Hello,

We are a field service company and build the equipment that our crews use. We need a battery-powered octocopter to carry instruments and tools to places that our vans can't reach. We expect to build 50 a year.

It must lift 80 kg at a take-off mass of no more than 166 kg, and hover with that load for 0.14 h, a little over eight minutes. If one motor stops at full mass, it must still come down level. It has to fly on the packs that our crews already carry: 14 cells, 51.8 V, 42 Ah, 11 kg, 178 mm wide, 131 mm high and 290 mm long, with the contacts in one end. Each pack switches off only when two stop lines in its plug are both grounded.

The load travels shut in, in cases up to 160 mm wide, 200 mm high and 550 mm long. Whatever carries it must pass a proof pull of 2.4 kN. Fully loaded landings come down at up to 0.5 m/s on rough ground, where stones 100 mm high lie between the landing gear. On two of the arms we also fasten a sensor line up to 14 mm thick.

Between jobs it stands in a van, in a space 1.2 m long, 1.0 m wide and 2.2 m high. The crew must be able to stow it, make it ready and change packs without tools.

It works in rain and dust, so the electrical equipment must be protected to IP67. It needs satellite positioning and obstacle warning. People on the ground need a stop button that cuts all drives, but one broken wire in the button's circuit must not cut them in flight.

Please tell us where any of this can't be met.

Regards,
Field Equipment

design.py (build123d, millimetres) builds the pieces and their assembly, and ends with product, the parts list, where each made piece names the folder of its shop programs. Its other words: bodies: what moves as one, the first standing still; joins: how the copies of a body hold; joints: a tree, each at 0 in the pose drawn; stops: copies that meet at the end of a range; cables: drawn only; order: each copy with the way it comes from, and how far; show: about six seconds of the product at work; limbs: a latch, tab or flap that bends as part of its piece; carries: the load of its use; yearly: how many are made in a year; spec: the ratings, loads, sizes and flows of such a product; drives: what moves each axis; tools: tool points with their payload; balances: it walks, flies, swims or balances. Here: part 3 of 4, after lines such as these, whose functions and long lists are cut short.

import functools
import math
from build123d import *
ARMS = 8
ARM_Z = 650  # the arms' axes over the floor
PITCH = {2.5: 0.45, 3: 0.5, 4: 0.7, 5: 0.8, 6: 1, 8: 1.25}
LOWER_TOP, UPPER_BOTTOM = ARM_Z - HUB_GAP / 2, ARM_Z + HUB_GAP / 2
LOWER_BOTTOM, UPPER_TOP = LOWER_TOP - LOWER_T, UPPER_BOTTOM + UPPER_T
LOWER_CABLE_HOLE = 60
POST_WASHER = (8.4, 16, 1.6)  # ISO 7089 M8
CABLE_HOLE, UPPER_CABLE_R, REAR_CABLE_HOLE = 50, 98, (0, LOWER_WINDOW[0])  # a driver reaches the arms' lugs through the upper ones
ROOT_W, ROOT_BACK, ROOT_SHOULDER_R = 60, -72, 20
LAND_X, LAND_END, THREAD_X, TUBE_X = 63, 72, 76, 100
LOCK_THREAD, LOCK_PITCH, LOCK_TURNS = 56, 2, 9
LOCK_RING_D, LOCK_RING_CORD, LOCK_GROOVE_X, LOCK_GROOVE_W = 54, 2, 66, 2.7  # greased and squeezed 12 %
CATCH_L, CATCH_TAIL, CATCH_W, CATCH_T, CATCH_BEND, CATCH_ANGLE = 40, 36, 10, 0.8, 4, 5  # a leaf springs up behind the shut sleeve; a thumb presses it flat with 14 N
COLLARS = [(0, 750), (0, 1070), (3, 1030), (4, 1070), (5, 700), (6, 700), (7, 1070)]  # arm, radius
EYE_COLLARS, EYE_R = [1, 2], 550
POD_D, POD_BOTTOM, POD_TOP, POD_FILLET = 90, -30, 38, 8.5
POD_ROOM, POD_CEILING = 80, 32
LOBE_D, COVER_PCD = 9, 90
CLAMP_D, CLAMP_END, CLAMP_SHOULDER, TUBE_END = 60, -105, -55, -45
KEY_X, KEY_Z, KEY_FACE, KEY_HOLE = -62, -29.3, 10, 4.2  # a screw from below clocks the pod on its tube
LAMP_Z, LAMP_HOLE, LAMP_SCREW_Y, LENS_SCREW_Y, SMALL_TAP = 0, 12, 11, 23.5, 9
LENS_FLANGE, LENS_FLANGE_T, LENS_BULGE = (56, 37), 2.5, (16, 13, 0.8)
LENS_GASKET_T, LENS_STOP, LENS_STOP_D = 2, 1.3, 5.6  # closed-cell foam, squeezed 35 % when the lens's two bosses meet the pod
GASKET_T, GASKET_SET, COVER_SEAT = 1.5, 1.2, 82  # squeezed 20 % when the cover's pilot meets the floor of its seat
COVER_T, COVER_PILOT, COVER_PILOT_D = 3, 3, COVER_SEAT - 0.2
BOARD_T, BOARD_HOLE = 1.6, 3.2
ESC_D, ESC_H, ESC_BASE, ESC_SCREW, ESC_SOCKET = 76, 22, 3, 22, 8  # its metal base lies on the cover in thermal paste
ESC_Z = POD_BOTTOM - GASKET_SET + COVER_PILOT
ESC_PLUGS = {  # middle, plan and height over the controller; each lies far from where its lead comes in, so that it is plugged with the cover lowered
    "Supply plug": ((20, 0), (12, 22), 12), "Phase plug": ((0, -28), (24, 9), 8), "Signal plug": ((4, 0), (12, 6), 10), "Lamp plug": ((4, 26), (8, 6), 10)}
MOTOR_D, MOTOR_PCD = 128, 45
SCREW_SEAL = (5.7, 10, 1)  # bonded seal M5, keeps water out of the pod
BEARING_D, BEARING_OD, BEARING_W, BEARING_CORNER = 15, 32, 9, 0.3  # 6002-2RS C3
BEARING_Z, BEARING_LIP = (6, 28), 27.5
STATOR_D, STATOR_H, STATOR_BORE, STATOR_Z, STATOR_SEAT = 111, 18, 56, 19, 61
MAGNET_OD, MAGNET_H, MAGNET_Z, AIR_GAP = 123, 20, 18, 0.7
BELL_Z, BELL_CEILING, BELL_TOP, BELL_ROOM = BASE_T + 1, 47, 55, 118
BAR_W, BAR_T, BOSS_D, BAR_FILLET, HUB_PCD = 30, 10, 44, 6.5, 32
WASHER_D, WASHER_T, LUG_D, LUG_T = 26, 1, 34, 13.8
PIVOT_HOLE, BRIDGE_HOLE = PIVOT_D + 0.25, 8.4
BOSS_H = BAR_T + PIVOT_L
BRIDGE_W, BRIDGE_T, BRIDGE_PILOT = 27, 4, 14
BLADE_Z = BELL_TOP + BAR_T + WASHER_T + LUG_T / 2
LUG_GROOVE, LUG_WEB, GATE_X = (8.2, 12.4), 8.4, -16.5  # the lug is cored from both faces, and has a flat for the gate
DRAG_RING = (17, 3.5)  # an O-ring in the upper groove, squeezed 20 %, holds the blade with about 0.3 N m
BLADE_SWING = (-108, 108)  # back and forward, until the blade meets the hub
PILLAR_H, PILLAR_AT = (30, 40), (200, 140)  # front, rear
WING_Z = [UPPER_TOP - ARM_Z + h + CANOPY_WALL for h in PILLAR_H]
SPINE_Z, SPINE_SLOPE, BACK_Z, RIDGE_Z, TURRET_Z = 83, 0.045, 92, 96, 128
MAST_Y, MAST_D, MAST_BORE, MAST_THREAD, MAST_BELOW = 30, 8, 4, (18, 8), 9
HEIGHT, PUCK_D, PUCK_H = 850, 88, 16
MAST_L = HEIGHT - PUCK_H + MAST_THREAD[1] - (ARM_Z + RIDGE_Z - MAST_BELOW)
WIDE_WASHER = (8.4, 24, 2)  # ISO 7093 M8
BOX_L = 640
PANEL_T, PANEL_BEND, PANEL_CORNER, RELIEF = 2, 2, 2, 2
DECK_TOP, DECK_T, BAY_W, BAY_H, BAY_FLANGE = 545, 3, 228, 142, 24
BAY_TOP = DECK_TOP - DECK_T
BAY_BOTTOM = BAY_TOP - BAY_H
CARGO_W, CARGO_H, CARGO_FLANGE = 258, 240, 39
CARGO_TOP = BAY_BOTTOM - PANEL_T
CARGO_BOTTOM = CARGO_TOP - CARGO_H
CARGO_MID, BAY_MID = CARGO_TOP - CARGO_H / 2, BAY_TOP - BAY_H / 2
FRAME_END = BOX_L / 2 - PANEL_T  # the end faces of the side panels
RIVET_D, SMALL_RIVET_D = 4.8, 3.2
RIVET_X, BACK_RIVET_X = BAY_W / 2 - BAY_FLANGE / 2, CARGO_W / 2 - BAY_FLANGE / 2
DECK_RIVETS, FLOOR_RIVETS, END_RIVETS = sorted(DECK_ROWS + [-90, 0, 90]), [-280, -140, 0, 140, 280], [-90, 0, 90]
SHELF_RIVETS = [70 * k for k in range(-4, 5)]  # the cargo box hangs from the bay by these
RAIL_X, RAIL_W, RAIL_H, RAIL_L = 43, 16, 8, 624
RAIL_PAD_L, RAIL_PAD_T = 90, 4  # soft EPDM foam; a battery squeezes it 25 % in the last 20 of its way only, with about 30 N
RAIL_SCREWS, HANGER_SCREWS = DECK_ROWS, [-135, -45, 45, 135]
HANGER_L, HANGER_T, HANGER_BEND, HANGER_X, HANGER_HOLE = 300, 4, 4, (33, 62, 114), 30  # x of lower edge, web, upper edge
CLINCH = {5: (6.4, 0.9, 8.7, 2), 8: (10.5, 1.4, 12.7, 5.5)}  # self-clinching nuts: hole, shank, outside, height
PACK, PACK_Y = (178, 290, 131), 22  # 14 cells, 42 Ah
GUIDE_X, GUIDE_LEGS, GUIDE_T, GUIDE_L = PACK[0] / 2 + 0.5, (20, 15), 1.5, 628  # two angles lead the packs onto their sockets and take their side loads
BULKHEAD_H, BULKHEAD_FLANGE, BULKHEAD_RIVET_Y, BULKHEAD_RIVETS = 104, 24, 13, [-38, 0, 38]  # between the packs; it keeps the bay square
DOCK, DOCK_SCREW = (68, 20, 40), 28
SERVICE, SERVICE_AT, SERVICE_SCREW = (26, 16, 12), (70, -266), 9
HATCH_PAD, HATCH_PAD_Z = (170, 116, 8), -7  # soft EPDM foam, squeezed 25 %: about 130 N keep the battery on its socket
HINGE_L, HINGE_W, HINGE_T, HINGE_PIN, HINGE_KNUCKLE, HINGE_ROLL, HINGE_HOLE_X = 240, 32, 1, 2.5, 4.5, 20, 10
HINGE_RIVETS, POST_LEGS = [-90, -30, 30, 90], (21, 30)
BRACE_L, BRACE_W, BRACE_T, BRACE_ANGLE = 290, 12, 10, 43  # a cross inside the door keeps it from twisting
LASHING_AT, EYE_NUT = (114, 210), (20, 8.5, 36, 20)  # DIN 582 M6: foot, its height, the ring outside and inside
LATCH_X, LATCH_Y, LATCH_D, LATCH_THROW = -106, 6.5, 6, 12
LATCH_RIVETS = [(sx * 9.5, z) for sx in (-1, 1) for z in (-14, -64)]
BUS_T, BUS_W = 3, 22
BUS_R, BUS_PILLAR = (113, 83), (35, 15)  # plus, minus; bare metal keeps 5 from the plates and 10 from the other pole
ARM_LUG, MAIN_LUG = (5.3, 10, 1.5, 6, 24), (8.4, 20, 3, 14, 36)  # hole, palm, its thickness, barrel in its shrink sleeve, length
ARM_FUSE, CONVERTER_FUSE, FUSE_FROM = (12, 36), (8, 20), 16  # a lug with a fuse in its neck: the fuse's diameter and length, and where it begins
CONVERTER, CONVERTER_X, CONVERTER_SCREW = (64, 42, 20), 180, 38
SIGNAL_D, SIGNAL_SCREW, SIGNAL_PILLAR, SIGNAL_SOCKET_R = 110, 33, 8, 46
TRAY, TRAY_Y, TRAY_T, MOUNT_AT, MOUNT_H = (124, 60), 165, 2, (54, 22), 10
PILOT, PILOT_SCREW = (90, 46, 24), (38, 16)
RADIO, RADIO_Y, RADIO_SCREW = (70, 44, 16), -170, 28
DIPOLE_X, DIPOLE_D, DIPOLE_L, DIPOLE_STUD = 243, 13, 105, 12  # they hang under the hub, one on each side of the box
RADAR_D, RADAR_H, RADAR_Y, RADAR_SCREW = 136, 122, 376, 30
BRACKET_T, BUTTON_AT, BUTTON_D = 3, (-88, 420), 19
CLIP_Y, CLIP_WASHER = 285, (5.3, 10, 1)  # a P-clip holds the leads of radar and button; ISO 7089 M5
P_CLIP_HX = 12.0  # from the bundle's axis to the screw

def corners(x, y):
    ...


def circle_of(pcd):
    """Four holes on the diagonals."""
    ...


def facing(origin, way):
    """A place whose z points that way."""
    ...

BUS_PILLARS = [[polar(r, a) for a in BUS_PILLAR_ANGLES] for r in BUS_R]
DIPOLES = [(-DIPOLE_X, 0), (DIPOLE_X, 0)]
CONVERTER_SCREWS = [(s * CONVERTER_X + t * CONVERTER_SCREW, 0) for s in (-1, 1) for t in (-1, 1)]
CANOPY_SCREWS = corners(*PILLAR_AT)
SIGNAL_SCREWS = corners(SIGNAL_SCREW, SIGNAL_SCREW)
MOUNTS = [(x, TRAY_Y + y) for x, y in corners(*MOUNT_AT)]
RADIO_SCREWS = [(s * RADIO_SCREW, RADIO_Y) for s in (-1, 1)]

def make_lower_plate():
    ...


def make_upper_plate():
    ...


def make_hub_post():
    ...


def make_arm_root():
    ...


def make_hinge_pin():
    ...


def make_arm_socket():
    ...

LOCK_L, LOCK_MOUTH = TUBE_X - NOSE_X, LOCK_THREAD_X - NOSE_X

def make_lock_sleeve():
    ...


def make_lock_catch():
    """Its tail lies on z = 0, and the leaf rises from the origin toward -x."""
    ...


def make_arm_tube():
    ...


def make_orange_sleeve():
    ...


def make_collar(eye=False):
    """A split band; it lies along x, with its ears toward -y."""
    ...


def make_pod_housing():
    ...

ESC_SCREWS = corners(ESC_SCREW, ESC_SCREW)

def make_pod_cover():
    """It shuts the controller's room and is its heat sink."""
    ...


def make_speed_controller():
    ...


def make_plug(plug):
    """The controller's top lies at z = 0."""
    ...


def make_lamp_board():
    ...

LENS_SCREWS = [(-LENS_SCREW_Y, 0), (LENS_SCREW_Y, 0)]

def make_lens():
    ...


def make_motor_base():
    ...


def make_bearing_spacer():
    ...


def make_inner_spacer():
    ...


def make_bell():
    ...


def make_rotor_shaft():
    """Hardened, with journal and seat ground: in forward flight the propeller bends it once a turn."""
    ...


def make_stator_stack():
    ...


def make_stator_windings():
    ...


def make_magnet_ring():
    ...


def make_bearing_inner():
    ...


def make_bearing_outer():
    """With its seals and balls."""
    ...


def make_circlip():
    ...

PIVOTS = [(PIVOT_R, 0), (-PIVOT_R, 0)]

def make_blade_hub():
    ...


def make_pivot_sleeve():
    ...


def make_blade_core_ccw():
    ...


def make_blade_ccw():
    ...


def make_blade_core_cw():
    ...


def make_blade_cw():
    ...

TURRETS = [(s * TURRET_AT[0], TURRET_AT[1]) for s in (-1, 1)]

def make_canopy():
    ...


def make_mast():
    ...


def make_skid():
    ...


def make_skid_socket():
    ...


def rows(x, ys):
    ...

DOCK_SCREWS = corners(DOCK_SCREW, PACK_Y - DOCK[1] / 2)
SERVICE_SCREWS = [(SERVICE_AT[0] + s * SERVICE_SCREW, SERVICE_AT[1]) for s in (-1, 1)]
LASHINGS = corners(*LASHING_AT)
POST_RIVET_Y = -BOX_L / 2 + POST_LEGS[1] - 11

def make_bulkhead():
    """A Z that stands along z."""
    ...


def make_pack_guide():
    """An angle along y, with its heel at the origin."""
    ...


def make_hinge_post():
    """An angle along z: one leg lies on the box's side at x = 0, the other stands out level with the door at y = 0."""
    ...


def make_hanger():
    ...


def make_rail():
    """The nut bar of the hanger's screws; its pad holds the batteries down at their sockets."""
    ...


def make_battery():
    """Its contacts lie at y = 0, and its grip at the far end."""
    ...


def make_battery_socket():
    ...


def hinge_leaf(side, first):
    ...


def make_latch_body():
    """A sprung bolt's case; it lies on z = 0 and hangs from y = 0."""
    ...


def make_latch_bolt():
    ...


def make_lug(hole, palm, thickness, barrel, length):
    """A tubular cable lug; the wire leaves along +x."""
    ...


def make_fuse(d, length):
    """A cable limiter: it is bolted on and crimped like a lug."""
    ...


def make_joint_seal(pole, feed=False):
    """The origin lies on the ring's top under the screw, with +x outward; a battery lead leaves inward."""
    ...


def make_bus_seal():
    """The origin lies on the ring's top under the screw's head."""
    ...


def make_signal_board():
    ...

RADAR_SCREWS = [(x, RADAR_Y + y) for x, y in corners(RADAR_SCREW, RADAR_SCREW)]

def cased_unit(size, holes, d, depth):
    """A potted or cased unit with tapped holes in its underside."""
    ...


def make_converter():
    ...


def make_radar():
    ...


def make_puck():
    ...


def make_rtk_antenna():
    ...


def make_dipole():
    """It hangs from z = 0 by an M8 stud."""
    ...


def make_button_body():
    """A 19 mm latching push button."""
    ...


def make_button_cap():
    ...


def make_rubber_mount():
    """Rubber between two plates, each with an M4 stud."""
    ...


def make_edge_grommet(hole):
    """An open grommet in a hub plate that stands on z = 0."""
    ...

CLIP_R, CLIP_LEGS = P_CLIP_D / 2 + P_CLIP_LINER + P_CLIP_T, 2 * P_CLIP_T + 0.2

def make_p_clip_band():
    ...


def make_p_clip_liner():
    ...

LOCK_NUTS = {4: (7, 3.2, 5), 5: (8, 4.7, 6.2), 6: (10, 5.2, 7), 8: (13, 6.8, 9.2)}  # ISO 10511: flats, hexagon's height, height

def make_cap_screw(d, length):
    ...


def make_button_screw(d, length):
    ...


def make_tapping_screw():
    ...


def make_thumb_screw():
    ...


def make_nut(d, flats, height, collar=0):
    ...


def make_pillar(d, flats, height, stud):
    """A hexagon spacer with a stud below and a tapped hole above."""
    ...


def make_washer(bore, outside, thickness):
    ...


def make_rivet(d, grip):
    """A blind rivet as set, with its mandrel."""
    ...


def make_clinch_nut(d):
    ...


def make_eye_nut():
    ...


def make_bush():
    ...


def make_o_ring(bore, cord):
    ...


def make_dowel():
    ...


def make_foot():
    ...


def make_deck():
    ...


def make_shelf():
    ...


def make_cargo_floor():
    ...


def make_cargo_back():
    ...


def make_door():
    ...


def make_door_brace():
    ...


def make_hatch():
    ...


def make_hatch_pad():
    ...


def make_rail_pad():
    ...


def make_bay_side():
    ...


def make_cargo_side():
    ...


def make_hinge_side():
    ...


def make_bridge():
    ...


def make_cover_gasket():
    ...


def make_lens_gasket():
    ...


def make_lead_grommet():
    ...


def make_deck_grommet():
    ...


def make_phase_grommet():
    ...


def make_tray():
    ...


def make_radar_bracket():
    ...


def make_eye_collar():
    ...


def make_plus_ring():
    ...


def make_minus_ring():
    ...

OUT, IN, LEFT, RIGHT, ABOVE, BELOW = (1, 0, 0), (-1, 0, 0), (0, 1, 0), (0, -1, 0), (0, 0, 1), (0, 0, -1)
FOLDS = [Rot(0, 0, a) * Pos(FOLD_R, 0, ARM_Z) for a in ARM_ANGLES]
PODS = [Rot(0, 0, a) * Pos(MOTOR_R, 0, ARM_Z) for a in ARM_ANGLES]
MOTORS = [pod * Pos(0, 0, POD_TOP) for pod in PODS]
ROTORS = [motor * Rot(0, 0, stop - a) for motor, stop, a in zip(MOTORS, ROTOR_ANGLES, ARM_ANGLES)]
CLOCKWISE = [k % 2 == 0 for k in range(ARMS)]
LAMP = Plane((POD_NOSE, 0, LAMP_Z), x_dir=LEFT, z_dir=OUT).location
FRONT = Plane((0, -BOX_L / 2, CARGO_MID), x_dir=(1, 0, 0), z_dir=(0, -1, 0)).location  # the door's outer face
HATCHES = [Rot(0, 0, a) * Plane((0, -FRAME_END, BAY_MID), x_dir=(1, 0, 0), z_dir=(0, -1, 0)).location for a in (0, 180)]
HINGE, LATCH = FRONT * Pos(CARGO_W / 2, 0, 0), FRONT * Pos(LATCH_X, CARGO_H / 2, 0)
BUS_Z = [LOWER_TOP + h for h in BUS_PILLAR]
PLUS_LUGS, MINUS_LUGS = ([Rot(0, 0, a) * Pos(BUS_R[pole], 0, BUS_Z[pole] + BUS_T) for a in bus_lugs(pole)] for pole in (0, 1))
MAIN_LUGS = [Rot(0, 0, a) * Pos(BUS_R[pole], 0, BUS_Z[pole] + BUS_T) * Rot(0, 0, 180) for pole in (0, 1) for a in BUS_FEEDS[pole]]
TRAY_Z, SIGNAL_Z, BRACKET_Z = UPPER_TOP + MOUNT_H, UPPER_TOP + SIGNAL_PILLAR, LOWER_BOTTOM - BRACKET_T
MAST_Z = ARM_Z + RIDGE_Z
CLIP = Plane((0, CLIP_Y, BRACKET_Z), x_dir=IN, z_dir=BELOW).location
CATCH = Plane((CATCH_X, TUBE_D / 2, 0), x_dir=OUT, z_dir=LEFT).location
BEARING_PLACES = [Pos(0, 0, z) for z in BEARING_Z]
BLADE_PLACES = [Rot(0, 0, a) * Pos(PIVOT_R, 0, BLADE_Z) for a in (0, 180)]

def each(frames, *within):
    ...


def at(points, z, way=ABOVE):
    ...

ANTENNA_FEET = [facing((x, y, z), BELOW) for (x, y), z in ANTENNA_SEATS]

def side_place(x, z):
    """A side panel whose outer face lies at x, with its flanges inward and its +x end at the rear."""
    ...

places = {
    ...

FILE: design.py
    "Key screw": each(PODS, facing((KEY_X, 0, KEY_Z), BELOW)),
    "Root grommet": each(FOLDS, Plane((ROOT_BACK + 1, 0, 0), x_dir=LEFT, z_dir=OUT).location),
    "Pod grommet": each(PODS, Plane((TUBE_END, 0, 0), x_dir=LEFT, z_dir=OUT).location),
    "Phase grommet": each(PODS, Pos(0, 0, POD_CEILING)),
    "Cover gasket": each(PODS, Pos(0, 0, POD_BOTTOM - (GASKET_SET + GASKET_T) / 2)),
    "Pod cover": each(PODS, Pos(0, 0, POD_BOTTOM - GASKET_SET)),
    "Cover screw": each(PODS, *at(circle_of(COVER_PCD), POD_BOTTOM - GASKET_SET - COVER_T, BELOW)),
    "Speed controller": each(PODS, Pos(0, 0, ESC_Z)),
    "Controller screw": each(PODS, *at(ESC_SCREWS, ESC_Z + ESC_BASE)),
    **{plug: each(PODS, Pos(*middle, ESC_Z + ESC_H)) for plug, (middle, _, _) in ESC_PLUGS.items()},
    "Lamp board": each(PODS, LAMP),
    "Lamp screw": each(PODS, *[LAMP * Pos(s * LAMP_SCREW_Y, 0, BOARD_T) for s in (-1, 1)]),
    "Lens gasket": each(PODS, LAMP * Pos(0, 0, (LENS_STOP - LENS_GASKET_T) / 2)),
    "Lens": each(PODS, LAMP * Pos(0, 0, LENS_STOP)),
    "Lens screw": each(each(PODS, LAMP), *at(LENS_SCREWS, LENS_STOP + LENS_FLANGE_T)),
    "Motor base": MOTORS,
    "Screw seal": each(PODS, *at(circle_of(MOTOR_PCD), POD_CEILING, BELOW)),
    "Motor screw": each(PODS, *at(circle_of(MOTOR_PCD), POD_CEILING - SCREW_SEAL[2], BELOW)),
    "Bearing outer ring": each(MOTORS, *BEARING_PLACES),
    "Bearing inner ring": each(MOTORS, *BEARING_PLACES),
    "Bearing spacer": each(MOTORS, Pos(0, 0, BEARING_Z[0] + BEARING_W)),
    "Inner spacer": each(MOTORS, Pos(0, 0, BEARING_Z[0] + BEARING_W)),
    "Stator stack": each(MOTORS, Pos(0, 0, STATOR_Z)),
    "Stator windings": each(MOTORS, Pos(0, 0, STATOR_Z)),

    "Bell": ROTORS,
    "Magnet ring": each(ROTORS, Pos(0, 0, MAGNET_Z)),
    "Rotor shaft": ROTORS,
    "Circlip": each(ROTORS, Pos(0, 0, BEARING_Z[0] - 1)),
    "Blade hub": each(ROTORS, Pos(0, 0, BELL_TOP)),
    "Hub screw": each(ROTORS, *at(circle_of(HUB_PCD), BELL_TOP + BAR_T)),
    "Blade washer": each(ROTORS, *at(PIVOTS, BELL_TOP + BAR_T), *at(PIVOTS, BELL_TOP + BOSS_H - WASHER_T)),
    "Pivot sleeve": each(ROTORS, *at(PIVOTS, BELL_TOP + BAR_T)),
    "Drag ring": each(ROTORS, *at(PIVOTS, (BLADE_Z + LUG_WEB / 2 + BELL_TOP + BOSS_H - WASHER_T) / 2)),
    "Blade core CW": each(ROTORS[0::2], *BLADE_PLACES),
    "Blade core CCW": each(ROTORS[1::2], *BLADE_PLACES),
    "Blade CW": each(ROTORS[0::2], *BLADE_PLACES),
    "Blade CCW": each(ROTORS[1::2], *BLADE_PLACES),
    "Bridge": each(ROTORS, Pos(0, 0, BELL_TOP + BOSS_H)),
    "Pivot screw": each(ROTORS, *at(PIVOTS, BELL_TOP + BOSS_H + BRIDGE_T)),
    "Canopy": [Pos(0, 0, ARM_Z)],
    "Front pillar": at(CANOPY_SCREWS[:2], UPPER_TOP),
    "Rear pillar": at(CANOPY_SCREWS[2:], UPPER_TOP),
    "Canopy screw": at(CANOPY_SCREWS[:2], ARM_Z + WING_Z[0]) + at(CANOPY_SCREWS[2:], ARM_Z + WING_Z[1]),
    "Mast": [Pos(0, MAST_Y, MAST_Z - MAST_BELOW)],
    "Antenna washer": ANTENNA_FEET,
    "Antenna nut": at([(0, MAST_Y)], MAST_Z) + each(ANTENNA_FEET, Pos(0, 0, WIDE_WASHER[2])),
    "Satellite receiver": [Pos(0, MAST_Y, HEIGHT - PUCK_H)],
    "Left RTK antenna": [Pos(*TURRETS[0], ARM_Z + TURRET_Z)],
    "Right RTK antenna": [Pos(*TURRETS[1], ARM_Z + TURRET_Z)],
    "Radar bracket": [Pos(0, 0, BRACKET_Z)],
    "Radar": [Pos(0, RADAR_Y, LOWER_BOTTOM)],
    "Radar screw": at(RADAR_SCREWS, BRACKET_Z, BELOW),
    "Clip band": [CLIP],
    "Clip liner": [CLIP],
    "Clip washer": [CLIP * Pos(P_CLIP_HX, 0, CLIP_LEGS)],
    "Clip screw": [CLIP * Pos(P_CLIP_HX, 0, CLIP_LEGS + CLIP_WASHER[2])],
    "Clip nut": at([(-P_CLIP_HX, CLIP_Y)], LOWER_BOTTOM),
    "Stop button body": [Pos(*BUTTON_AT, LOWER_BOTTOM)],
    "Stop button cap": [Pos(*BUTTON_AT, LOWER_BOTTOM)],
    "Stop button nut": at([BUTTON_AT], BRACKET_Z, BELOW),
    "Plus ring": [Pos(0, 0, BUS_Z[0])],
    "Minus ring": [Pos(0, 0, BUS_Z[1])],
    "Tall insulator": at(BUS_PILLARS[0], LOWER_TOP),
    "Short insulator": at(BUS_PILLARS[1], LOWER_TOP),
    "Bus screw": at(BUS_PILLARS[0], BUS_Z[0] + BUS_T) + at(BUS_PILLARS[1], BUS_Z[1] + BUS_T),
    "Arm fuse": PLUS_LUGS[:ARMS],
    "Converter fuse": PLUS_LUGS[ARMS:],
    "Arm lug": MINUS_LUGS[:ARMS],
    "Converter lug": MINUS_LUGS[ARMS:],
    "Lug screw": each(PLUS_LUGS + MINUS_LUGS, Pos(0, 0, ARM_LUG[2])),
    "Lug nut": each(PLUS_LUGS + MINUS_LUGS, facing((0, 0, -BUS_T), BELOW)),
    "Plus lug seal": PLUS_LUGS,
    "Minus lug seal": MINUS_LUGS,
    "Plus bus seal": at(BUS_PILLARS[0], BUS_Z[0] + BUS_T),
    "Minus bus seal": at(BUS_PILLARS[1], BUS_Z[1] + BUS_T),
    "Plus feed seal": each(MAIN_LUGS[:2], Rot(0, 0, 180)),
    "Minus feed seal": each(MAIN_LUGS[2:], Rot(0, 0, 180)),
    "Main lug": MAIN_LUGS,
    "Main lug bolt": each(MAIN_LUGS, Pos(0, 0, MAIN_LUG[2])),
    "Main lug nut": each(MAIN_LUGS, facing((0, 0, -BUS_T), BELOW)),
    "Converter": [Pos(s * CONVERTER_X, 0, LOWER_TOP) for s in (-1, 1)],
    "Converter screw": at(CONVERTER_SCREWS, LOWER_TOP + 2),
    "Board pillar": at(SIGNAL_SCREWS, UPPER_TOP),
    "Signal board": [Pos(0, 0, SIGNAL_Z)],
    "Signal board screw": at(SIGNAL_SCREWS, SIGNAL_Z + BOARD_T),
    "Rubber mount": at(MOUNTS, UPPER_TOP),
    "Tray": [Pos(0, TRAY_Y, TRAY_Z)],
    "Tray nut": at(MOUNTS, TRAY_Z + TRAY_T) + at(MOUNTS, UPPER_BOTTOM, BELOW),
    "Flight controller": [Pos(0, TRAY_Y, TRAY_Z + TRAY_T)],
    "Flight controller screw": at([(x, TRAY_Y + y) for x, y in corners(*PILOT_SCREW)], TRAY_Z, BELOW),
    "Radio": [Pos(0, RADIO_Y, UPPER_TOP)],
    "Radio screw": at(RADIO_SCREWS, UPPER_BOTTOM, BELOW),
    "Link antenna": at(DIPOLES, LOWER_BOTTOM),
    "Link antenna nut": at(DIPOLES, LOWER_TOP),
    "Service socket": [Pos(*SERVICE_AT, DECK_TOP)],
    "Service socket screw": at(SERVICE_SCREWS, BAY_TOP, BELOW),
    "Hanger": [Pos(0, 0, DECK_TOP) * Rot(0, 0, a) for a in (0, 180)],
    "Hanger screw": at(rows(RAIL_X, HANGER_SCREWS), DECK_TOP + HANGER_T),
    "Deck": [Pos(0, 0, BAY_TOP)],
    "Deck grommet": [Pos(0, 0, BAY_TOP)],
    "Rail": [Pos(s * RAIL_X, 0, BAY_TOP) for s in (-1, 1)],
    "Rail pad": at(rows(RAIL_X, [0]), BAY_TOP - RAIL_H - RAIL_PAD_T),
    "Rail screw": at(rows(RAIL_X, RAIL_SCREWS), DECK_TOP),
    "Battery socket": [Rot(0, 0, a) * Pos(0, PACK_Y, BAY_TOP) for a in (180, 0)],
    "Socket screw": at(DOCK_SCREWS, DECK_TOP),
    "Battery": [Rot(0, 0, a) * Pos(0, PACK_Y, BAY_BOTTOM) for a in (180, 0)],
    "Bay side": [Rot(0, 0, a) * side_place(-BAY_W / 2, BAY_MID) for a in (0, 180)],
    "Pack guide": [Rot(0, 0, a) * Pos(GUIDE_X, 0, BAY_BOTTOM + PANEL_T) for a in (180, 0)],
    "Bulkhead": [Pos(0, 0, BAY_MID)],
    "Bulkhead rivet": [facing((s * BAY_W / 2, -s * BULKHEAD_RIVET_Y, BAY_MID + z), (s, 0, 0)) for s in (-1, 1) for z in BULKHEAD_RIVETS],
    "Deck rivet": at(rows(RIVET_X, DECK_RIVETS), DECK_TOP),
    "Clinch nut": each(HATCHES, *at(rows(RIVET_X, [0]), -PANEL_T, BELOW)),
    "Hatch": HATCHES,
    "Hatch pad": each(HATCHES, Pos(0, HATCH_PAD_Z, -HATCH_PAD[2])),
    "Thumb screw": each(HATCHES, *at(rows(RIVET_X, [0]), PANEL_T)),
    "Shelf": [Pos(0, 0, CARGO_TOP)],
    "Shelf rivet": at(rows(RIVET_X, SHELF_RIVETS), CARGO_TOP - PANEL_T, BELOW),
    "Cargo side": [side_place(-CARGO_W / 2, CARGO_MID)],
    "Hinge side": [side_place(CARGO_W / 2, CARGO_MID)],
    "Cargo floor": [Pos(0, 0, CARGO_BOTTOM - PANEL_T)],
    "Lashing eye": at(LASHINGS, CARGO_BOTTOM + PANEL_T),
    "Lashing screw": at(LASHINGS, CARGO_BOTTOM - PANEL_T, BELOW),
    "Cargo back": [Plane((0, FRAME_END, CARGO_MID), x_dir=(1, 0, 0), z_dir=(0, 1, 0)).location],
    "Panel rivet": at(rows(RIVET_X, FLOOR_RIVETS), CARGO_BOTTOM - PANEL_T, BELOW) + [facing((x, BOX_L / 2, CARGO_MID + z), (0, 1, 0)) for x, z in rows(BACK_RIVET_X, END_RIVETS)]
    + [facing((CARGO_W / 2 + PANEL_T, POST_RIVET_Y, CARGO_MID + z), (1, 0, 0)) for z in END_RIVETS],
    "Foot": at(corners(CARGO_W / 2 - 9, BOX_L / 2 - 9), CARGO_BOTTOM - PANEL_T),
    "Hinge post": [Pos(CARGO_W / 2, -BOX_L / 2, CARGO_MID)],
    "Fixed leaf": [HINGE],
    "Door leaf": [HINGE],
    "Door": [FRONT * Pos(0, 0, -PANEL_T)],
    "Door brace": [FRONT * Pos(0, 0, -PANEL_T - BRACE_T)],
    "Door rivet": each([HINGE], *at(rows(HINGE_HOLE_X, HINGE_RIVETS), HINGE_T)) + each([LATCH], *at(LATCH_RIVETS, 1)),
    "Latch body": [LATCH],
    "Latch bolt": [LATCH],
}


def copies(piece, shape):
    return [place * shape for place in places[piece]]


if __name__ == "__main__":
    assembly = Compound(children=[
        *copies("Lower plate", make_lower_plate()),  # Lower plate
        *copies("Upper plate", make_upper_plate()),  # Upper plate
        *copies("Hub post", make_hub_post()),  # Hub post
        *copies("Post bolt", make_cap_screw(8, 85)),  # Post bolt
        *copies("Post washer", make_washer(*POST_WASHER)),  # Post washer
        *copies("Post nut", make_nut(8, *LOCK_NUTS[8])),  # Post nut
        *copies("Arm root", make_arm_root()),  # Arm root
        *copies("Root dowel", make_dowel()),  # Root dowel
        *copies("Centre grommet", make_edge_grommet(LOWER_CABLE_HOLE)),  # Centre grommet
        *copies("Plate grommet", make_edge_grommet(CABLE_HOLE)),  # Plate grommet
        *copies("Root top screw", make_button_screw(6, 16)),  # Root top screw
        *copies("Root bottom screw", make_button_screw(6, 16)),  # Root bottom screw
        *copies("Skid socket", make_skid_socket()),  # Skid socket
        *copies("Skid socket screw", make_cap_screw(6, 25)),  # Skid socket screw
        *copies("Skid", make_skid()),  # Skid
        *copies("Skid bolt", make_cap_screw(6, 50)),  # Skid bolt
        *copies("Skid nut", make_nut(6, *LOCK_NUTS[6])),  # Skid nut
        *copies("Hinge pin", make_hinge_pin()),  # Hinge pin
        *copies("Pin screw", make_button_screw(3, 8)),  # Pin screw
        *copies("Hinge bush", make_bush()),  # Hinge bush
        *copies("Arm socket", make_arm_socket()),  # Arm socket
        *copies("Lock ring", make_o_ring(LOCK_RING_D, LOCK_RING_CORD)),  # Lock ring
        *copies("Lock sleeve", make_lock_sleeve()),  # Lock sleeve
        *copies("Arm tube", make_arm_tube()),  # Arm tube
        *copies("Lock catch", make_lock_catch()),  # Lock catch
        *copies("Tube screw", make_button_screw(5, 8)),  # Tube screw
        *copies("Collar", make_collar()),  # Collar
        *copies("Eye collar", make_eye_collar()),  # Eye collar
        *copies("Collar screw", make_tapping_screw()),  # Collar screw
        *copies("Orange sleeve", make_orange_sleeve()),  # Orange sleeve
        *copies("Pod housing", make_pod_housing()),  # Pod housing
        *copies("Pinch screw", make_cap_screw(5, 16)),  # Pinch screw
        *copies("Key screw", make_button_screw(4, 8)),  # Key screw
        *copies("Root grommet", make_lead_grommet()),  # Root grommet
        *copies("Pod grommet", make_lead_grommet()),  # Pod grommet
        *copies("Phase grommet", make_phase_grommet()),  # Phase grommet
        *copies("Cover gasket", make_cover_gasket()),  # Cover gasket
        *copies("Pod cover", make_pod_cover()),  # Pod cover
        *copies("Cover screw", make_cap_screw(3, 10)),  # Cover screw
        *copies("Speed controller", make_speed_controller()),  # Speed controller
        *copies("Controller screw", make_cap_screw(3, 8)),  # Controller screw
        *copies("Supply plug", make_plug("Supply plug")),  # Supply plug
        *copies("Phase plug", make_plug("Phase plug")),  # Phase plug
        *copies("Signal plug", make_plug("Signal plug")),  # Signal plug
        *copies("Lamp plug", make_plug("Lamp plug")),  # Lamp plug
        *copies("Lamp board", make_lamp_board()),  # Lamp board
        *copies("Lamp screw", make_button_screw(3, 8)),  # Lamp screw
        *copies("Lens gasket", make_lens_gasket()),  # Lens gasket
        *copies("Lens", make_lens()),  # Lens
        *copies("Lens screw", make_button_screw(3, 10)),  # Lens screw
        *copies("Motor base", make_motor_base()),  # Motor base
        *copies("Screw seal", make_washer(*SCREW_SEAL)),  # Screw seal
        *copies("Motor screw", make_cap_screw(5, 16)),  # Motor screw
        *copies("Bearing outer ring", make_bearing_outer()),  # Bearing outer ring
        *copies("Bearing inner ring", make_bearing_inner()),  # Bearing inner ring
        *copies("Bearing spacer", make_bearing_spacer()),  # Bearing spacer
        *copies("Inner spacer", make_inner_spacer()),  # Inner spacer
        *copies("Stator stack", make_stator_stack()),  # Stator stack
        *copies("Stator windings", make_stator_windings()),  # Stator windings
        *copies("Bell", make_bell()),  # Bell
        *copies("Magnet ring", make_magnet_ring()),  # Magnet ring
        *copies("Rotor shaft", make_rotor_shaft()),  # Rotor shaft
        *copies("Circlip", make_circlip()),  # Circlip
        *copies("Blade hub", make_blade_hub()),  # Blade hub
        *copies("Hub screw", make_cap_screw(4, 16)),  # Hub screw
        *copies("Blade washer", make_washer(PIVOT_HOLE, WASHER_D, WASHER_T)),  # Blade washer
        *copies("Pivot sleeve", make_pivot_sleeve()),  # Pivot sleeve
        *copies("Drag ring", make_o_ring(*DRAG_RING)),  # Drag ring
        *copies("Blade core CW", make_blade_core_cw()),  # Blade core CW
        *copies("Blade core CCW", make_blade_core_ccw()),  # Blade core CCW
        *copies("Blade CW", make_blade_cw()),  # Blade CW
        *copies("Blade CCW", make_blade_ccw()),  # Blade CCW
        *copies("Bridge", make_bridge()),  # Bridge
        *copies("Pivot screw", make_button_screw(8, 30)),  # Pivot screw
        *copies("Canopy", make_canopy()),  # Canopy
        *copies("Front pillar", make_pillar(4, 7, PILLAR_H[0], 8)),  # Front pillar
        *copies("Rear pillar", make_pillar(4, 7, PILLAR_H[1], 8)),  # Rear pillar
        *copies("Canopy screw", make_button_screw(4, 8)),  # Canopy screw
        *copies("Mast", make_mast()),  # Mast
        *copies("Antenna washer", make_washer(*WIDE_WASHER)),  # Antenna washer
        *copies("Antenna nut", make_nut(8, 13, 4)),  # Antenna nut
        *copies("Satellite receiver", make_puck()),  # Satellite receiver
        *copies("Left RTK antenna", make_rtk_antenna()),  # Left RTK antenna
        *copies("Right RTK antenna", make_rtk_antenna()),  # Right RTK antenna
        *copies("Radar bracket", make_radar_bracket()),  # Radar bracket
        *copies("Radar", make_radar()),  # Radar
        *copies("Radar screw", make_button_screw(4, 10)),  # Radar screw
        *copies("Clip band", make_p_clip_band()),  # Clip band
        *copies("Clip liner", make_p_clip_liner()),  # Clip liner
        *copies("Clip washer", make_washer(*CLIP_WASHER)),  # Clip washer
        *copies("Clip screw", make_button_screw(5, 16)),  # Clip screw
        *copies("Clip nut", make_nut(5, *LOCK_NUTS[5])),  # Clip nut
        *copies("Stop button body", make_button_body()),  # Stop button body
        *copies("Stop button cap", make_button_cap()),  # Stop button cap
        *copies("Stop button nut", make_nut(BUTTON_D, 22, 3)),  # Stop button nut
        *copies("Plus ring", make_plus_ring()),  # Plus ring
        *copies("Minus ring", make_minus_ring()),  # Minus ring
        *copies("Tall insulator", make_pillar(4, 12, BUS_PILLAR[0], 6)),  # Tall insulator
        *copies("Short insulator", make_pillar(4, 12, BUS_PILLAR[1], 6)),  # Short insulator
        *copies("Bus screw", make_button_screw(4, 8)),  # Bus screw
        *copies("Arm fuse", make_fuse(*ARM_FUSE)),  # Arm fuse
        *copies("Converter fuse", make_fuse(*CONVERTER_FUSE)),  # Converter fuse
        *copies("Arm lug", make_lug(*ARM_LUG)),  # Arm lug
        *copies("Converter lug", make_lug(*ARM_LUG)),  # Converter lug
        *copies("Lug screw", make_button_screw(5, 8)),  # Lug screw
        *copies("Lug nut", make_clinch_nut(5)),  # Lug nut
        *copies("Main lug", make_lug(*MAIN_LUG)),  # Main lug
        *copies("Main lug bolt", make_button_screw(8, 12)),  # Main lug bolt
        *copies("Main lug nut", make_clinch_nut(8)),  # Main lug nut
        *copies("Plus lug seal", make_joint_seal(0)),  # Plus lug seal
        *copies("Minus lug seal", make_joint_seal(1)),  # Minus lug seal
        *copies("Plus bus seal", make_bus_seal()),  # Plus bus seal
        *copies("Minus bus seal", make_bus_seal()),  # Minus bus seal
        *copies("Plus feed seal", make_joint_seal(0, feed=True)),  # Plus feed seal
        *copies("Minus feed seal", make_joint_seal(1, feed=True)),  # Minus feed seal
        *copies("Converter", make_converter()),  # Converter
        *copies("Converter screw", make_button_screw(4, 6)),  # Converter screw
        *copies("Board pillar", make_pillar(3, 5.5, SIGNAL_PILLAR, 6)),  # Board pillar
        *copies("Signal board", make_signal_board()),  # Signal board
        *copies("Signal board screw", make_cap_screw(3, 6)),  # Signal board screw
        *copies("Rubber mount", make_rubber_mount()),  # Rubber mount
        *copies("Tray", make_tray()),  # Tray
        *copies("Tray nut", make_nut(4, *LOCK_NUTS[4])),  # Tray nut
        *copies("Flight controller", cased_unit(PILOT, corners(*PILOT_SCREW), 3, 8)),  # Flight controller
        *copies("Flight controller screw", make_button_screw(3, 8)),  # Flight controller screw
        *copies("Radio", cased_unit(RADIO, rows(RADIO_SCREW, [0]), 4, 10)),  # Radio
        *copies("Radio screw", make_button_screw(4, 10)),  # Radio screw
        *copies("Link antenna", make_dipole()),  # Link antenna
        *copies("Link antenna nut", make_nut(8, 13, 4)),  # Link antenna nut
        *copies("Service socket", cased_unit(SERVICE, rows(SERVICE_SCREW, [0]), 3, 8)),  # Service socket
        *copies("Service socket screw", make_button_screw(3, 8)),  # Service socket screw
        *copies("Hanger", make_hanger()),  # Hanger
        *copies("Hanger screw", make_button_screw(5, 14)),  # Hanger screw
        *copies("Deck", make_deck()),  # Deck
        *copies("Deck grommet", make_deck_grommet()),  # Deck grommet
        *copies("Rail", make_rail()),  # Rail
        *copies("Rail pad", make_rail_pad()),  # Rail pad
        *copies("Rail screw", make_button_screw(5, 10)),  # Rail screw
        *copies("Battery socket", make_battery_socket()),  # Battery socket
        *copies("Socket screw", make_button_screw(4, 10)),  # Socket screw
        *copies("Battery", make_battery()),  # Battery
        *copies("Bay side", make_bay_side()),  # Bay side
        *copies("Pack guide", make_pack_guide()),  # Pack guide
        *copies("Bulkhead", make_bulkhead()),  # Bulkhead
        *copies("Bulkhead rivet", make_rivet(RIVET_D, 2 * PANEL_T)),  # Bulkhead rivet
        *copies("Deck rivet", make_rivet(RIVET_D, DECK_T + PANEL_T)),  # Deck rivet
        *copies("Clinch nut", make_clinch_nut(5)),  # Clinch nut
        *copies("Hatch", make_hatch()),  # Hatch
        *copies("Hatch pad", make_hatch_pad()),  # Hatch pad
        *copies("Thumb screw", make_thumb_screw()),  # Thumb screw
        *copies("Shelf", make_shelf()),  # Shelf
        *copies("Shelf rivet", make_rivet(RIVET_D, 3 * PANEL_T + GUIDE_T)),  # Shelf rivet
        *copies("Cargo side", make_cargo_side()),  # Cargo side
        *copies("Hinge side", make_hinge_side()),  # Hinge side
        *copies("Cargo floor", make_cargo_floor()),  # Cargo floor
        *copies("Lashing eye", make_eye_nut()),  # Lashing eye
        *copies("Lashing screw", make_button_screw(6, 12)),  # Lashing screw
        *copies("Cargo back", make_cargo_back()),  # Cargo back
        *copies("Panel rivet", make_rivet(RIVET_D, 2 * PANEL_T)),  # Panel rivet
        *copies("Foot", make_foot()),  # Foot
        *copies("Hinge post", make_hinge_post()),  # Hinge post
        *copies("Fixed leaf", hinge_leaf(1, 1)),  # Fixed leaf
        *copies("Door leaf", hinge_leaf(-1, 0)),  # Door leaf
        *copies("Door", make_door()),  # Door
        *copies("Door brace", make_door_brace()),  # Door brace
        *copies("Door rivet", make_rivet(SMALL_RIVET_D, PANEL_T + HINGE_T)),  # Door rivet
        *copies("Latch body", make_latch_body()),  # Latch body
        *copies("Latch bolt", make_latch_bolt()),  # Latch bolt
    ])


# ================================================================ the product
def every(*pieces):
    return [f"{piece}-{n + 1}" for piece in pieces for n in range(len(places[piece]))]


def of_arm(k, *pieces):
    """The copies of arm k; every arm has as many."""
    return [name for piece in pieces for name in every(piece)[k * len(places[piece]) // ARMS:(k + 1) * len(places[piece]) // ARMS]]


def half(which, *pieces):
    """The first or the second half of the copies."""
    return [name for piece in pieces for name in every(piece)[which * len(places[piece]) // 2:(which + 1) * len(places[piece]) // 2]]


def one(piece, k):
    return f"{piece}-{k + 1}"


def blades_of(k):
    """Each blade with its core."""
    return [[one(f"{piece} {'CW' if CLOCKWISE[k] else 'CCW'}", k // 2 * 2 + i) for piece in ("Blade", "Blade core")] for i in (0, 1)]


def collars_of(k):
    """Each collar with its screw, from the root outward."""
    arms = [arm for arm, _ in COLLARS] + EYE_COLLARS
    return [(collar, screw) for arm, collar, screw in zip(arms, every("Collar", "Eye collar"), every("Collar screw")) if arm == k]


def spot(frame, *point):
    return [round(v, 3) for v in (frame * Pos(*point)).position]


def way(frame, direction):
    return [round(b - a, 5) for a, b in zip(frame.position, (frame * Pos(*direction)).position)]


def made(folder, material, finish, **more):
    return {"folder": folder, "material": material, "finish": finish, **more}


def unit(name, material, finish, grams, *threads, **more):
    return {"bought": name, "material": material, "finish": finish, "grams": grams, **({"threads": list(threads)} if threads else {}), **more}


def thread(d, start, end, male=False, pitch=None):
    return {"male": male, "d": d, "pitch": pitch or PITCH[d], "from": list(start), "to": list(end)}


def tapped(d, points, depth):
    return [thread(d, (x, y, 0), (x, y, depth)) for x, y in points]


def pillar(name, material, finish, grams, d, height, stud):
    return unit(name, material, finish, grams, thread(d, (0, 0, 0), (0, 0, -stud), male=True), thread(d, (0, 0, height), (0, 0, height - 2 * d)))


def rivet(size, finish, grams):
    return unit(f"dome-head blind rivet ISO 15977 {size}", "aluminium AlMg3.5", finish, grams, set=True)


def screw(name, finish="stainless steel"):
    return {"bought": name, "finish": finish, "material": "stainless steel 304" if finish == "stainless steel" else "steel"}


AL7075, AL6061, AL5052 = "aluminium 7075-T6", "aluminium 6061-T6", "aluminium 5052-H32"
BLACK, PAINT, DARK = "black anodised", "black paint", "blackened steel"
BEARING = {"bought": "BEARING 6002", "finish": "steel"}
STATOR = "wound outrunner stator 111 x 18, 36 slots, 92 rpm/V, 61 V, 100 A rated, 200 A peak"
HINGE_UNIT = "piano hinge 32 x 1, 240 long, stainless steel, black"
LATCH_UNIT = "spring-loaded door bolt 6 x 70, throw 12"
BUTTON_UNIT = "panel push button 19 mm, latching, two poles, normally open, flush, 5 A, IP67"
CLIP_UNIT = "P-clip 7 mm, band 12 wide, rubber-lined steel, M5"
RTK_UNIT = "low-profile RTK antenna with M8 stud, 3.3 V 0.1 W, IP67"
RTK_STUD = thread(8, (0, 0, 0), (0, 0, -10), male=True, pitch=1)
SEALANT = "neutral-cure silicone potting compound"

# Screws in tapped metal are bought with a locking patch or set with thread locker; the lugs' screws and the thumb screws too
pieces = {
    "Lower plate": made("lower_plate", AL7075, BLACK),
    "Upper plate": made("upper_plate", AL7075, BLACK),
    "Hub post": made("hub_post", AL6061, BLACK),
    "Arm root": made("arm_root", AL7075, BLACK),
    "Hinge pin": made("hinge_pin", "stainless steel 303", "stainless steel"),
    "Arm socket": made("arm_socket", AL7075, BLACK, threads=[thread(LOCK_THREAD, (THREAD_X, 0, 0), (TUBE_X, 0, 0), True, LOCK_PITCH)]),
    "Lock sleeve": made("lock_sleeve", AL6061, BLACK, threads=[thread(LOCK_THREAD, (0, 0, LOCK_MOUTH), (0, 0, LOCK_L), False, LOCK_PITCH)]),  # hard anodised and greased; it is turned without load
    "Collar": made("collar", "PA12", "#26262a plastic"),
    "Eye collar": made("eye_collar", "PA12", "#26262a plastic"),
    "Orange sleeve": made("orange_sleeve", AL6061, "#e8920f anodised"),
    "Pod housing": made("pod_housing", AL6061, BLACK),
    "Pod cover": made("pod_cover", AL6061, BLACK),
    "Cover gasket": made("cover_gasket", "silicone", "black rubber"),
    "Root grommet": made("lead_grommet", "silicone", "black rubber"),
    "Pod grommet": made("lead_grommet", "silicone", "black rubber"),
    "Deck grommet": made("deck_grommet", "silicone", "black rubber"),
    "Phase grommet": made("phase_grommet", "silicone", "black rubber"),
    "Lens gasket": made("lens_gasket", "foam", "black foam"),
    "Lamp board": made("lamp_board", "FR4", "white"),
    "Lens": made("lens", "PC", "grey clear"),
    "Motor base": made("motor_base", AL6061, BLACK),
    "Bearing spacer": made("bearing_spacer", AL6061, "aluminium"),
    "Inner spacer": made("inner_spacer", AL6061, "aluminium"),
    "Bell": made("bell", AL6061, BLACK),
    "Rotor shaft": made("rotor_shaft", "stainless steel 420", "stainless steel"),
    "Blade hub": made("blade_hub", AL7075, BLACK),
    "Pivot sleeve": made("pivot_sleeve", "stainless steel 303", "stainless steel"),
    "Bridge": made("bridge", AL7075, BLACK),
    "Blade core CW": made("blade_core_cw", "PA6-GF30", "#303033 plastic"),
    "Blade core CCW": made("blade_core_ccw", "PA6-GF30", "#303033 plastic"),
    "Blade CW": made("blade_cw", "PA6-GF30", "#303033 plastic"),
    "Blade CCW": made("blade_ccw", "PA6-GF30", "#303033 plastic"),
    "Canopy": made("canopy", "ASA", "#f7d708 plastic"),
    "Mast": made("mast", AL7075, BLACK, threads=[thread(MAST_D, (0, 0, 0), (0, 0, MAST_THREAD[0]), True, 1), thread(MAST_D, (0, 0, MAST_L), (0, 0, MAST_L - MAST_THREAD[1]), True, 1)]),
    "Skid": made("skid", AL6061, PAINT),
    "Skid socket": made("skid_socket", AL6061, BLACK),
    "Radar bracket": made("radar_bracket", AL7075, BLACK),
    "Plus ring": made("plus_ring", "copper", "red paint"),
    "Minus ring": made("minus_ring", "copper", PAINT),
    "Signal board": made("signal_board", "FR4", "green"),
    "Tray": made("tray", AL5052, BLACK),
    "Hanger": made("hanger", AL5052, BLACK),
    "Deck": made("deck", AL7075, BLACK),
    "Rail": made("rail", AL6061, BLACK),
    "Rail pad": made("rail_pad", "foam", "black foam"),
    "Bay side": made("bay_side", AL5052, BLACK),
    "Hatch": made("hatch", AL5052, BLACK),
    "Hatch pad": made("hatch_pad", "foam", "black foam"),
    "Shelf": made("shelf", AL5052, BLACK),
    "Cargo side": made("cargo_side", AL5052, BLACK),
    "Hinge side": made("hinge_side", AL5052, BLACK),
    "Cargo floor": made("cargo_floor", AL5052, BLACK),
    "Cargo back": made("cargo_back", AL5052, BLACK),
    "Hinge post": made("hinge_post", AL5052, BLACK),
    "Door": made("door", AL5052, BLACK),
    "Door brace": made("door_brace", AL6061, BLACK),
    "Bulkhead": made("bulkhead", AL5052, BLACK),
    "Pack guide": made("pack_guide", AL6061, BLACK),
    "Lock catch": made("lock_catch", "stainless spring steel 301", DARK),
    "Arm tube": unit("roll-wrapped carbon fibre tube 50 x 46, cut to 1085, outer end ground to 50 h8, all holes drilled in one jig", "carbon fibre epoxy", "#1c1c1f paint", 505),
    "Hinge bush": unit("flanged composite bush 12 x 14 x 7, flange 20", "mild steel strip with sintered bronze and PTFE lining", "tin-plated steel", 3.35),
    "Lock ring": {"bought": "ORING 54x2", "material": "rubber NBR", "finish": "black rubber"},
    "Drag ring": {"bought": "ORING 17x3.5", "material": "rubber EPDM", "finish": "black rubber"},
    "Root dowel": screw("ISO2338 10x16"),
    "Centre grommet": unit("rubber grommet for a 60 mm hole, 60 x 52, 4 mm panel", "rubber", "black rubber", 12, flexible=True),
    "Plate grommet": unit("rubber grommet for a 50 mm hole, 50 x 42, 4 mm panel", "rubber", "black rubber", 10, flexible=True),
    "Clip band": unit(CLIP_UNIT, "zinc steel", "zinc steel", 4.7),
    "Clip liner": unit(CLIP_UNIT, "rubber", "black rubber", 0.8, flexible=True),
    "Antenna washer": unit("large or penny washer ISO7093 M8, 24 x 2, zinc steel", "mild steel", "zinc steel", 6.2),
    "Bearing outer ring": BEARING,
    "Bearing inner ring": BEARING,
    "Stator stack": unit(STATOR, "laminated silicon steel", "steel", 470),
    "Stator windings": unit(STATOR, "copper, varnished", "copper", 260),
    "Magnet ring": unit("outrunner rotor ring 123 x 20, 42 neodymium magnets", "steel ring with neodymium magnets", "nickel", 265),
    "Speed controller": unit("potted field-oriented speed controller 61 V, 120 A rated, 200 A peak, with current limit, isolated pulse and CAN inputs and 12 V lamp output, IP67", "aluminium", "aluminium", 180),
    "Supply plug": unit("keyed right-angle plug, 2 poles, 6 mm2, 120 A, 200 A peak", "PA6-GF30 V0", "yellow plastic", 12),
    "Phase plug": unit("keyed plug, 3 poles, 6 mm2, 120 A, 200 A peak", "PA6-GF30 V0", "yellow plastic", 10),
    "Signal plug": unit("keyed right-angle plug, 4 poles, 3 A", "PA6-GF30 V0", "black plastic", 2),
    "Lamp plug": unit("keyed right-angle plug, 2 poles, 3 A", "PA6-GF30 V0", "white plastic", 1.3),
    "Circlip": unit("shaft circlip DIN 471 15 x 1, groove 14.3 x 1.1", "spring steel", "blackened spring steel", 0.7, flexible=True),
    "Screw seal": unit("bonded seal M5, 5.7 x 10 x 1, with NBR lip", "stainless steel 316", "stainless steel", 0.35),
    "Blade washer": unit("PTFE thrust washer 11.25 x 26 x 1", "PTFE", "black plastic", 1),
    "Battery": unit("hard-case lithium battery pack 14S 51.8 V 42 Ah, with handle, protection board, thermistor, fuse, latching anti-spark switch and isolated signal port, IP67", "lithium cells in an ABS case", "dark grey plastic", 11000),

    "Battery socket": unit("floating blind-mate battery connector 100 V, 300 A, 700 A for 10 s, with signal pins and brass inserts, IP67", "PBT-GF30 V0", "orange plastic", 120, *tapped(4, rows(DOCK_SCREW, [-DOCK[1] / 2]), -12)),
    "Converter": unit("potted isolated DC-DC converter 24-72 V to 12 V 3 A, short-circuit proof, IP67", "aluminium", "aluminium", 110),
    "Flight controller": unit("flight controller with three inertial units, barometer and two RTK inputs, eight pulse outputs, two CAN ports, 5 V 3 W with 12 V standby input, IP67", "aluminium", "dark grey paint", 110, *tapped(3, corners(*PILOT_SCREW), 8)),
    "Radio": unit("data link radio 2.4 GHz, 5 km, two antenna ports, 12 V 4 W, IP67", "ABS", "dark grey plastic", 70, *tapped(4, rows(RADIO_SCREW, [0]), 10)),
    "Link antenna": unit("2.4 GHz sleeve dipole antenna 13 x 105 with M8 stud and coaxial lead, IP67", "ASA", "black plastic", 20, thread(8, (0, 0, 0), (0, 0, DIPOLE_STUD), male=True, pitch=1)),
    "Service socket": unit("service socket for CAN, 3 poles, with cap, IP67", "aluminium", "aluminium", 12, *tapped(3, rows(SERVICE_SCREW, [0]), 8)),
    "Radar": unit("obstacle radar, 12 V 12 W, IP67", "ASA", "#2b2b2e plastic", 600, *tapped(4, corners(RADAR_SCREW, RADAR_SCREW), 10)),
    "Satellite receiver": unit("satellite receiver with compass, 5 V 0.6 W, IP67", "ASA", "#222225 plastic", 70, thread(MAST_D, (0, 0, 0), (0, 0, MAST_THREAD[1]), pitch=1)),
    "Left RTK antenna": unit(RTK_UNIT, "ASA", "#2b2b2e plastic", 40, RTK_STUD),
    "Right RTK antenna": unit(RTK_UNIT + ", grey", "ASA", "#c9c3ae plastic", 40, RTK_STUD),
    "Stop button body": unit(BUTTON_UNIT, "stainless steel 304", "stainless steel", 21.6, thread(BUTTON_D, (0, 0, 0), (0, 0, -16), True, 1)),
    "Stop button cap": unit(BUTTON_UNIT, "stainless steel 304", "red paint", 3.6),
    "Stop button nut": unit("panel nut M19 x 1", "nickel brass", "nickel", 4.2, thread(BUTTON_D, (0, 0, 0), (0, 0, 3), False, 1)),
    "Tall insulator": pillar("stand-off insulator M4 x 35 + 6, brass inserts", "PBT-GF30 V0", "red plastic", 8, 4, BUS_PILLAR[0], 6),
    "Short insulator": pillar("stand-off insulator M4 x 15 + 6, brass inserts", "PBT-GF30 V0", "red plastic", 4.5, 4, BUS_PILLAR[1], 6),
    "Front pillar": pillar("brass hexagon spacer M4, 30 long, with stud", "brass", "brass", 10.8, 4, PILLAR_H[0], 8),
    "Rear pillar": pillar("brass hexagon spacer M4, 40 long, with stud", "brass", "brass", 14.4, 4, PILLAR_H[1], 8),
    "Board pillar": pillar("brass hexagon spacer M3, 8 long, with stud", "brass", "brass", 1.8, 3, SIGNAL_PILLAR, 6),
    "Arm fuse": unit("sealed bolt-on cable limiter, slow fuse 100 A 80 V, for 6 mm2, M5", "copper, tinned, in a ceramic tube", "red plastic", 16),
    "Converter fuse": unit("sealed bolt-on cable limiter, fuse 10 A 80 V, for 1.5 mm2, M5", "copper, tinned, in a ceramic tube", "red plastic", 7),
    "Arm lug": unit("tubular cable lug 6 mm2, M5", "copper, tinned", "tin", 3),
    "Converter lug": unit("tubular cable lug 1.5 mm2, M5", "copper, tinned", "tin", 2.5),
    "Plus lug seal": unit(SEALANT, "silicone", "red rubber", 6.5),
    "Minus lug seal": unit(SEALANT, "silicone", "black rubber", 6.5),
    "Plus bus seal": unit(SEALANT, "silicone", "red rubber", 0.5),
    "Minus bus seal": unit(SEALANT, "silicone", "black rubber", 0.5),
    "Plus feed seal": unit(SEALANT, "silicone", "red rubber", 13),
    "Minus feed seal": unit(SEALANT, "silicone", "black rubber", 13),
    "Main lug nut": unit("self-clinching nut M8, for a 10.5 hole", "steel", "zinc steel", 3.6, thread(8, (0, 0, CLINCH[8][3]), (0, 0, -CLINCH[8][1]))),
    "Lashing eye": unit("eye nut DIN 582 M6, 75 kg", "steel", "zinc steel", 42, thread(6, (0, 0, 0), (0, 0, EYE_NUT[1]))),
    "Main lug": unit("tubular cable lug 50 mm2, M8", "copper, tinned", "tin", 25),
    "Rubber mount": unit("rubber buffer mount 10 x 10 M4, two studs", "zinc steel", "black rubber", 3.7, thread(4, (0, 0, 0), (0, 0, -10), True), thread(4, (0, 0, MOUNT_H), (0, 0, MOUNT_H + 10), True)),
    "Fixed leaf": unit(HINGE_UNIT, "stainless steel 304", DARK, 49),
    "Door leaf": unit(HINGE_UNIT, "stainless steel 304", DARK, 40),
    "Latch body": unit(LATCH_UNIT, "aluminium", BLACK, 18),
    "Latch bolt": unit(LATCH_UNIT, "stainless steel 304", DARK, 27),
    "Foot": {"bought": "FOOT 14x7", "finish": "black rubber"},
    "Thumb screw": unit("knurled thumb screw M5 x 8, low, head 20 x 4, with locking patch", "stainless steel 303", DARK, 11, thread(5, (0, 0, 0), (0, 0, -8), True)),
    "Clinch nut": {"bought": "CLINCH M5"},
    "Lug nut": {"bought": "CLINCH M5"},
    "Deck rivet": rivet("4.8 x 10", "aluminium", 1.2),
    "Shelf rivet": rivet("4.8 x 14", "aluminium", 1.4),
    "Bulkhead rivet": rivet("4.8 x 8", BLACK, 1.1),
    "Panel rivet": rivet("4.8 x 8", BLACK, 1.1),
    "Door rivet": rivet("3.2 x 6", BLACK, 0.4),
    "Post bolt": screw("ISO4762 M8x85"),
    "Post washer": screw("ISO7089 M8"),
    "Pin screw": screw("ISO7380 M3x8"),
    "Key screw": screw("ISO7380 M4x8", DARK),
    "Clip washer": screw("ISO7089 M5"),
    "Clip screw": screw("ISO7380 M5x16"),
    "Clip nut": screw("ISO7040 M5"),
    "Post nut": screw("ISO7040 M8"),
    "Root top screw": screw("ISO7380 M6x16"),
    "Root bottom screw": screw("ISO7380 M6x16"),
    "Skid socket screw": screw("ISO4762 M6x25", DARK),
    "Skid bolt": screw("ISO4762 M6x50", DARK),
    "Skid nut": screw("ISO7040 M6", DARK),
    "Collar screw": screw("TAPPING 2.9x9.5", DARK),
    "Pinch screw": screw("ISO4762 M5x16"),
    "Cover screw": screw("ISO4762 M3x10", DARK),
    "Controller screw": screw("ISO4762 M3x8"),
    "Lamp screw": screw("ISO7380 M3x8"),
    "Lens screw": screw("ISO7380 M3x10"),
    "Motor screw": screw("ISO4762 M5x16"),
    "Hub screw": screw("ISO4762 M4x16"),
    "Pivot screw": screw("ISO7380 M8x30"),
    "Canopy screw": screw("ISO7380 M4x8", "#f7d708 paint"),
    "Antenna nut": screw("ISO4035 M8x1", DARK),
    "Radar screw": screw("ISO7380 M4x10"),
    "Bus screw": screw("ISO7380 M4x8"),
    "Lug screw": screw("ISO7380 M5x8"),
    "Main lug bolt": screw("ISO7380 M8x12"),
    "Converter screw": screw("ISO7380 M4x6"),
    "Signal board screw": screw("ISO4762 M3x6"),
    "Tray nut": screw("ISO10511 M4"),
    "Flight controller screw": screw("ISO7380 M3x8"),
    "Radio screw": screw("ISO7380 M4x10"),
    "Hanger screw": screw("ISO7380 M5x14"),
    "Rail screw": screw("ISO7380 M5x10"),
    "Socket screw": screw("ISO7380 M4x10"),
    "Service socket screw": screw("ISO7380 M3x8"),
    "Link antenna nut": screw("ISO4035 M8x1"),
    "Tube screw": screw("ISO7380 M5x8", DARK),
    "Lashing screw": screw("ISO7380 M6x12", DARK),
}

ON_ARM = ("Arm socket", "Hinge bush", "Lock ring", "Arm tube", "Lock catch", "Tube screw", "Orange sleeve", "Pod housing", "Pinch screw", "Key screw", "Pod grommet", "Phase grommet", "Cover gasket", "Pod cover",
          "Cover screw", "Speed controller", "Controller screw", *ESC_PLUGS, "Lamp board", "Lamp screw", "Lens gasket", "Lens", "Lens screw", "Motor base", "Screw seal", "Motor screw", "Bearing outer ring",
          "Bearing spacer", "Stator stack", "Stator windings")
ON_ROTOR = ("Bell", "Magnet ring", "Rotor shaft", "Circlip", "Bearing inner ring", "Inner spacer", "Blade hub", "Hub screw", "Blade washer", "Pivot sleeve", "Bridge", "Pivot screw")
UNLOCKED, FOLDED, FOLD_STOP = 360 * LOCK_TURNS, 90, 90.5  # the sleeve locks the arm at 0 and at 90
RATED_TORQUE, PEAK_TORQUE, TOP_RPM = 10, 18, 3400  # N m at 96 A and 173 A; a rotor lifts 204 N at 2,550 rpm and 9.6 N m, and 373 N at 3,400 rpm and 17.8 N m
FULL_THRUST, LOAD_KG, MOUNT_LOAD = 371, 80, 2400  # N a rotor, kg in the box, N on the load mount

bodies = {"frame": ["Lower plate-1"]}
joins, joints, stops, drives, limbs = [], [], [], [], []
for k in range(ARMS):
    n, fold, rotor = k + 1, FOLDS[k], ROTORS[k]
    arm, lock, catch, spin = f"arm {n}", f"lock {n}", f"catch {n}", f"rotor {n}"
    bodies[arm] = of_arm(k, *ON_ARM) + [name for pair in collars_of(k) for name in pair]
    bodies[lock] = [one("Lock sleeve", k)]
    bodies[spin] = of_arm(k, *ON_ROTOR)
    joins += [[dowel, one("Arm root", k), "press"] for dowel in of_arm(k, "Root dowel")]
    joins += [[bush, one("Arm socket", k), "press"] for bush in of_arm(k, "Hinge bush")]
    joins += [[ring, one("Motor base", k), "glue"] for ring in of_arm(k, "Bearing outer ring")]
    joins += [[ring, one("Rotor shaft", k), "press"] for ring in of_arm(k, "Bearing inner ring")]
    joins += [[collar, one("Arm tube", k), "clamp"] for collar, _ in collars_of(k)]
    joins += [[plug, one("Speed controller", k), "press"] for plug in of_arm(k, *ESC_PLUGS)]
    joins += [[one(a, k), one(b, k), how] for a, b, how in (("Arm tube", "Arm socket", "glue"), ("Orange sleeve", "Arm tube", "glue"), ("Pod housing", "Arm tube", "clamp"),
                                                            ("Stator stack", "Motor base", "glue"), ("Magnet ring", "Bell", "glue"), ("Rotor shaft", "Bell", "press"), ("Circlip", "Rotor shaft", "snap"),
                                                            ("Root grommet", "Arm root", "press"), ("Pod grommet", "Pod housing", "press"), ("Phase grommet", "Pod housing", "press"))]
    joints += [
        {"name": f"fold {n}", "type": "hinge", "on": "frame", "moves": arm, "at": spot(fold, 0, 0, 0), "axis": way(fold, RIGHT), "range": [0, FOLD_STOP], "after": {catch: CATCH_ANGLE, lock: UNLOCKED},
         "holds_by": [one("Lock sleeve", k), one("Arm root", k)]},
        {"name": lock, "type": "screw", "on": arm, "moves": lock, "at": spot(fold, TUBE_X, 0, 0), "axis": way(fold, OUT), "pitch": LOCK_PITCH, "range": [0, 360 * (TUBE_X - THREAD_X) / LOCK_PITCH], "comes_out": True,
         "after": {catch: CATCH_ANGLE}, "holds_by": [one("Lock catch", k), one("Lock sleeve", k)]},
        {"name": spin, "type": "hinge", "on": arm, "moves": spin, "at": spot(rotor, 0, 0, BEARING_Z[1]), "axis": BELOW if CLOCKWISE[k] else ABOVE}]
    limbs.append({"name": catch, "of": one("Lock catch", k), "box": [[-CATCH_L - 1, -CATCH_W, -1], [0, CATCH_W, CATCH_W]], "at": spot(fold * CATCH, 0, 0, CATCH_T / 2), "axis": ABOVE, "range": [0, CATCH_ANGLE]})
    stops += [{"joint": f"fold {n}", "at": 0, "between": [one("Arm socket", k), one("Arm root", k)]}, {"joint": f"fold {n}", "at": FOLD_STOP, "between": [one("Arm socket", k), "Upper plate-1"]},
              {"joint": lock, "at": 0, "between": [one("Lock sleeve", k), one("Arm root", k)]}]
    drives.append({"joint": spin, "by": [one("Stator stack", k), one("Magnet ring", k)], "rated": RATED_TORQUE, "peak": PEAK_TORQUE, "speed": 6 * TOP_RPM, "brake": False})
    for letter, blade, place, ring, washer in zip("ab", blades_of(k), BLADE_PLACES, of_arm(k, "Drag ring"), of_arm(k, "Blade washer")[2:]):
        name = f"blade {n}{letter}"
        bodies[name] = [*blade, ring]
        joins.append([*blade, "overmould"])
        joints.append({"name": name, "type": "hinge", "on": spin, "moves": name, "at": spot(rotor * place, 0, 0, 0), "axis": BELOW if CLOCKWISE[k] else ABOVE, "range": list(BLADE_SWING), "holds_by": [ring, washer]})

bodies |= {"door": every("Door", "Door brace", "Door leaf", "Latch body") + every("Door rivet")[:4] + every("Door rivet")[8:], "latch": ["Latch bolt-1"], "stop button": ["Stop button cap-1"]}
joints += [
    {"name": "door", "type": "hinge", "on": "frame", "moves": "door", "at": spot(HINGE, 0, 0, HINGE_KNUCKLE / 2), "axis": ABOVE, "range": [0, 175], "after": {"latch": LATCH_THROW}, "holds_by": ["Latch bolt-1", "Shelf-1"]},
    {"name": "latch", "type": "slide", "on": "door", "moves": "latch", "at": spot(LATCH, 0, -39, LATCH_Y), "axis": BELOW, "range": [0, LATCH_THROW], "holds_by": ["Latch bolt-1", "Latch body-1"]},
    {"name": "stop button", "type": "slide", "on": "frame", "moves": "stop button", "at": [*BUTTON_AT, LOWER_BOTTOM], "axis": BELOW, "range": [0, 2.5], "holds_by": ["Stop button cap-1", "Stop button body-1"]}]
joins += [[nut, one("Bay side", side), "press"] for nut, side in zip(every("Clinch nut"), (0, 1, 1, 0))]
for sign in ("Plus", "Minus"):
    joins += [[nut, f"{sign} ring-1", "press"] for nut in half(sign == "Minus", "Lug nut", "Main lug nut")]
    joins += [[seal, f"{sign} ring-1", "glue"] for seal in every(f"{sign} lug seal", f"{sign} bus seal", f"{sign} feed seal")]
joins += [[grommet, "Upper plate-1", "snap"] for grommet in every("Plate grommet")[:ARMS]]
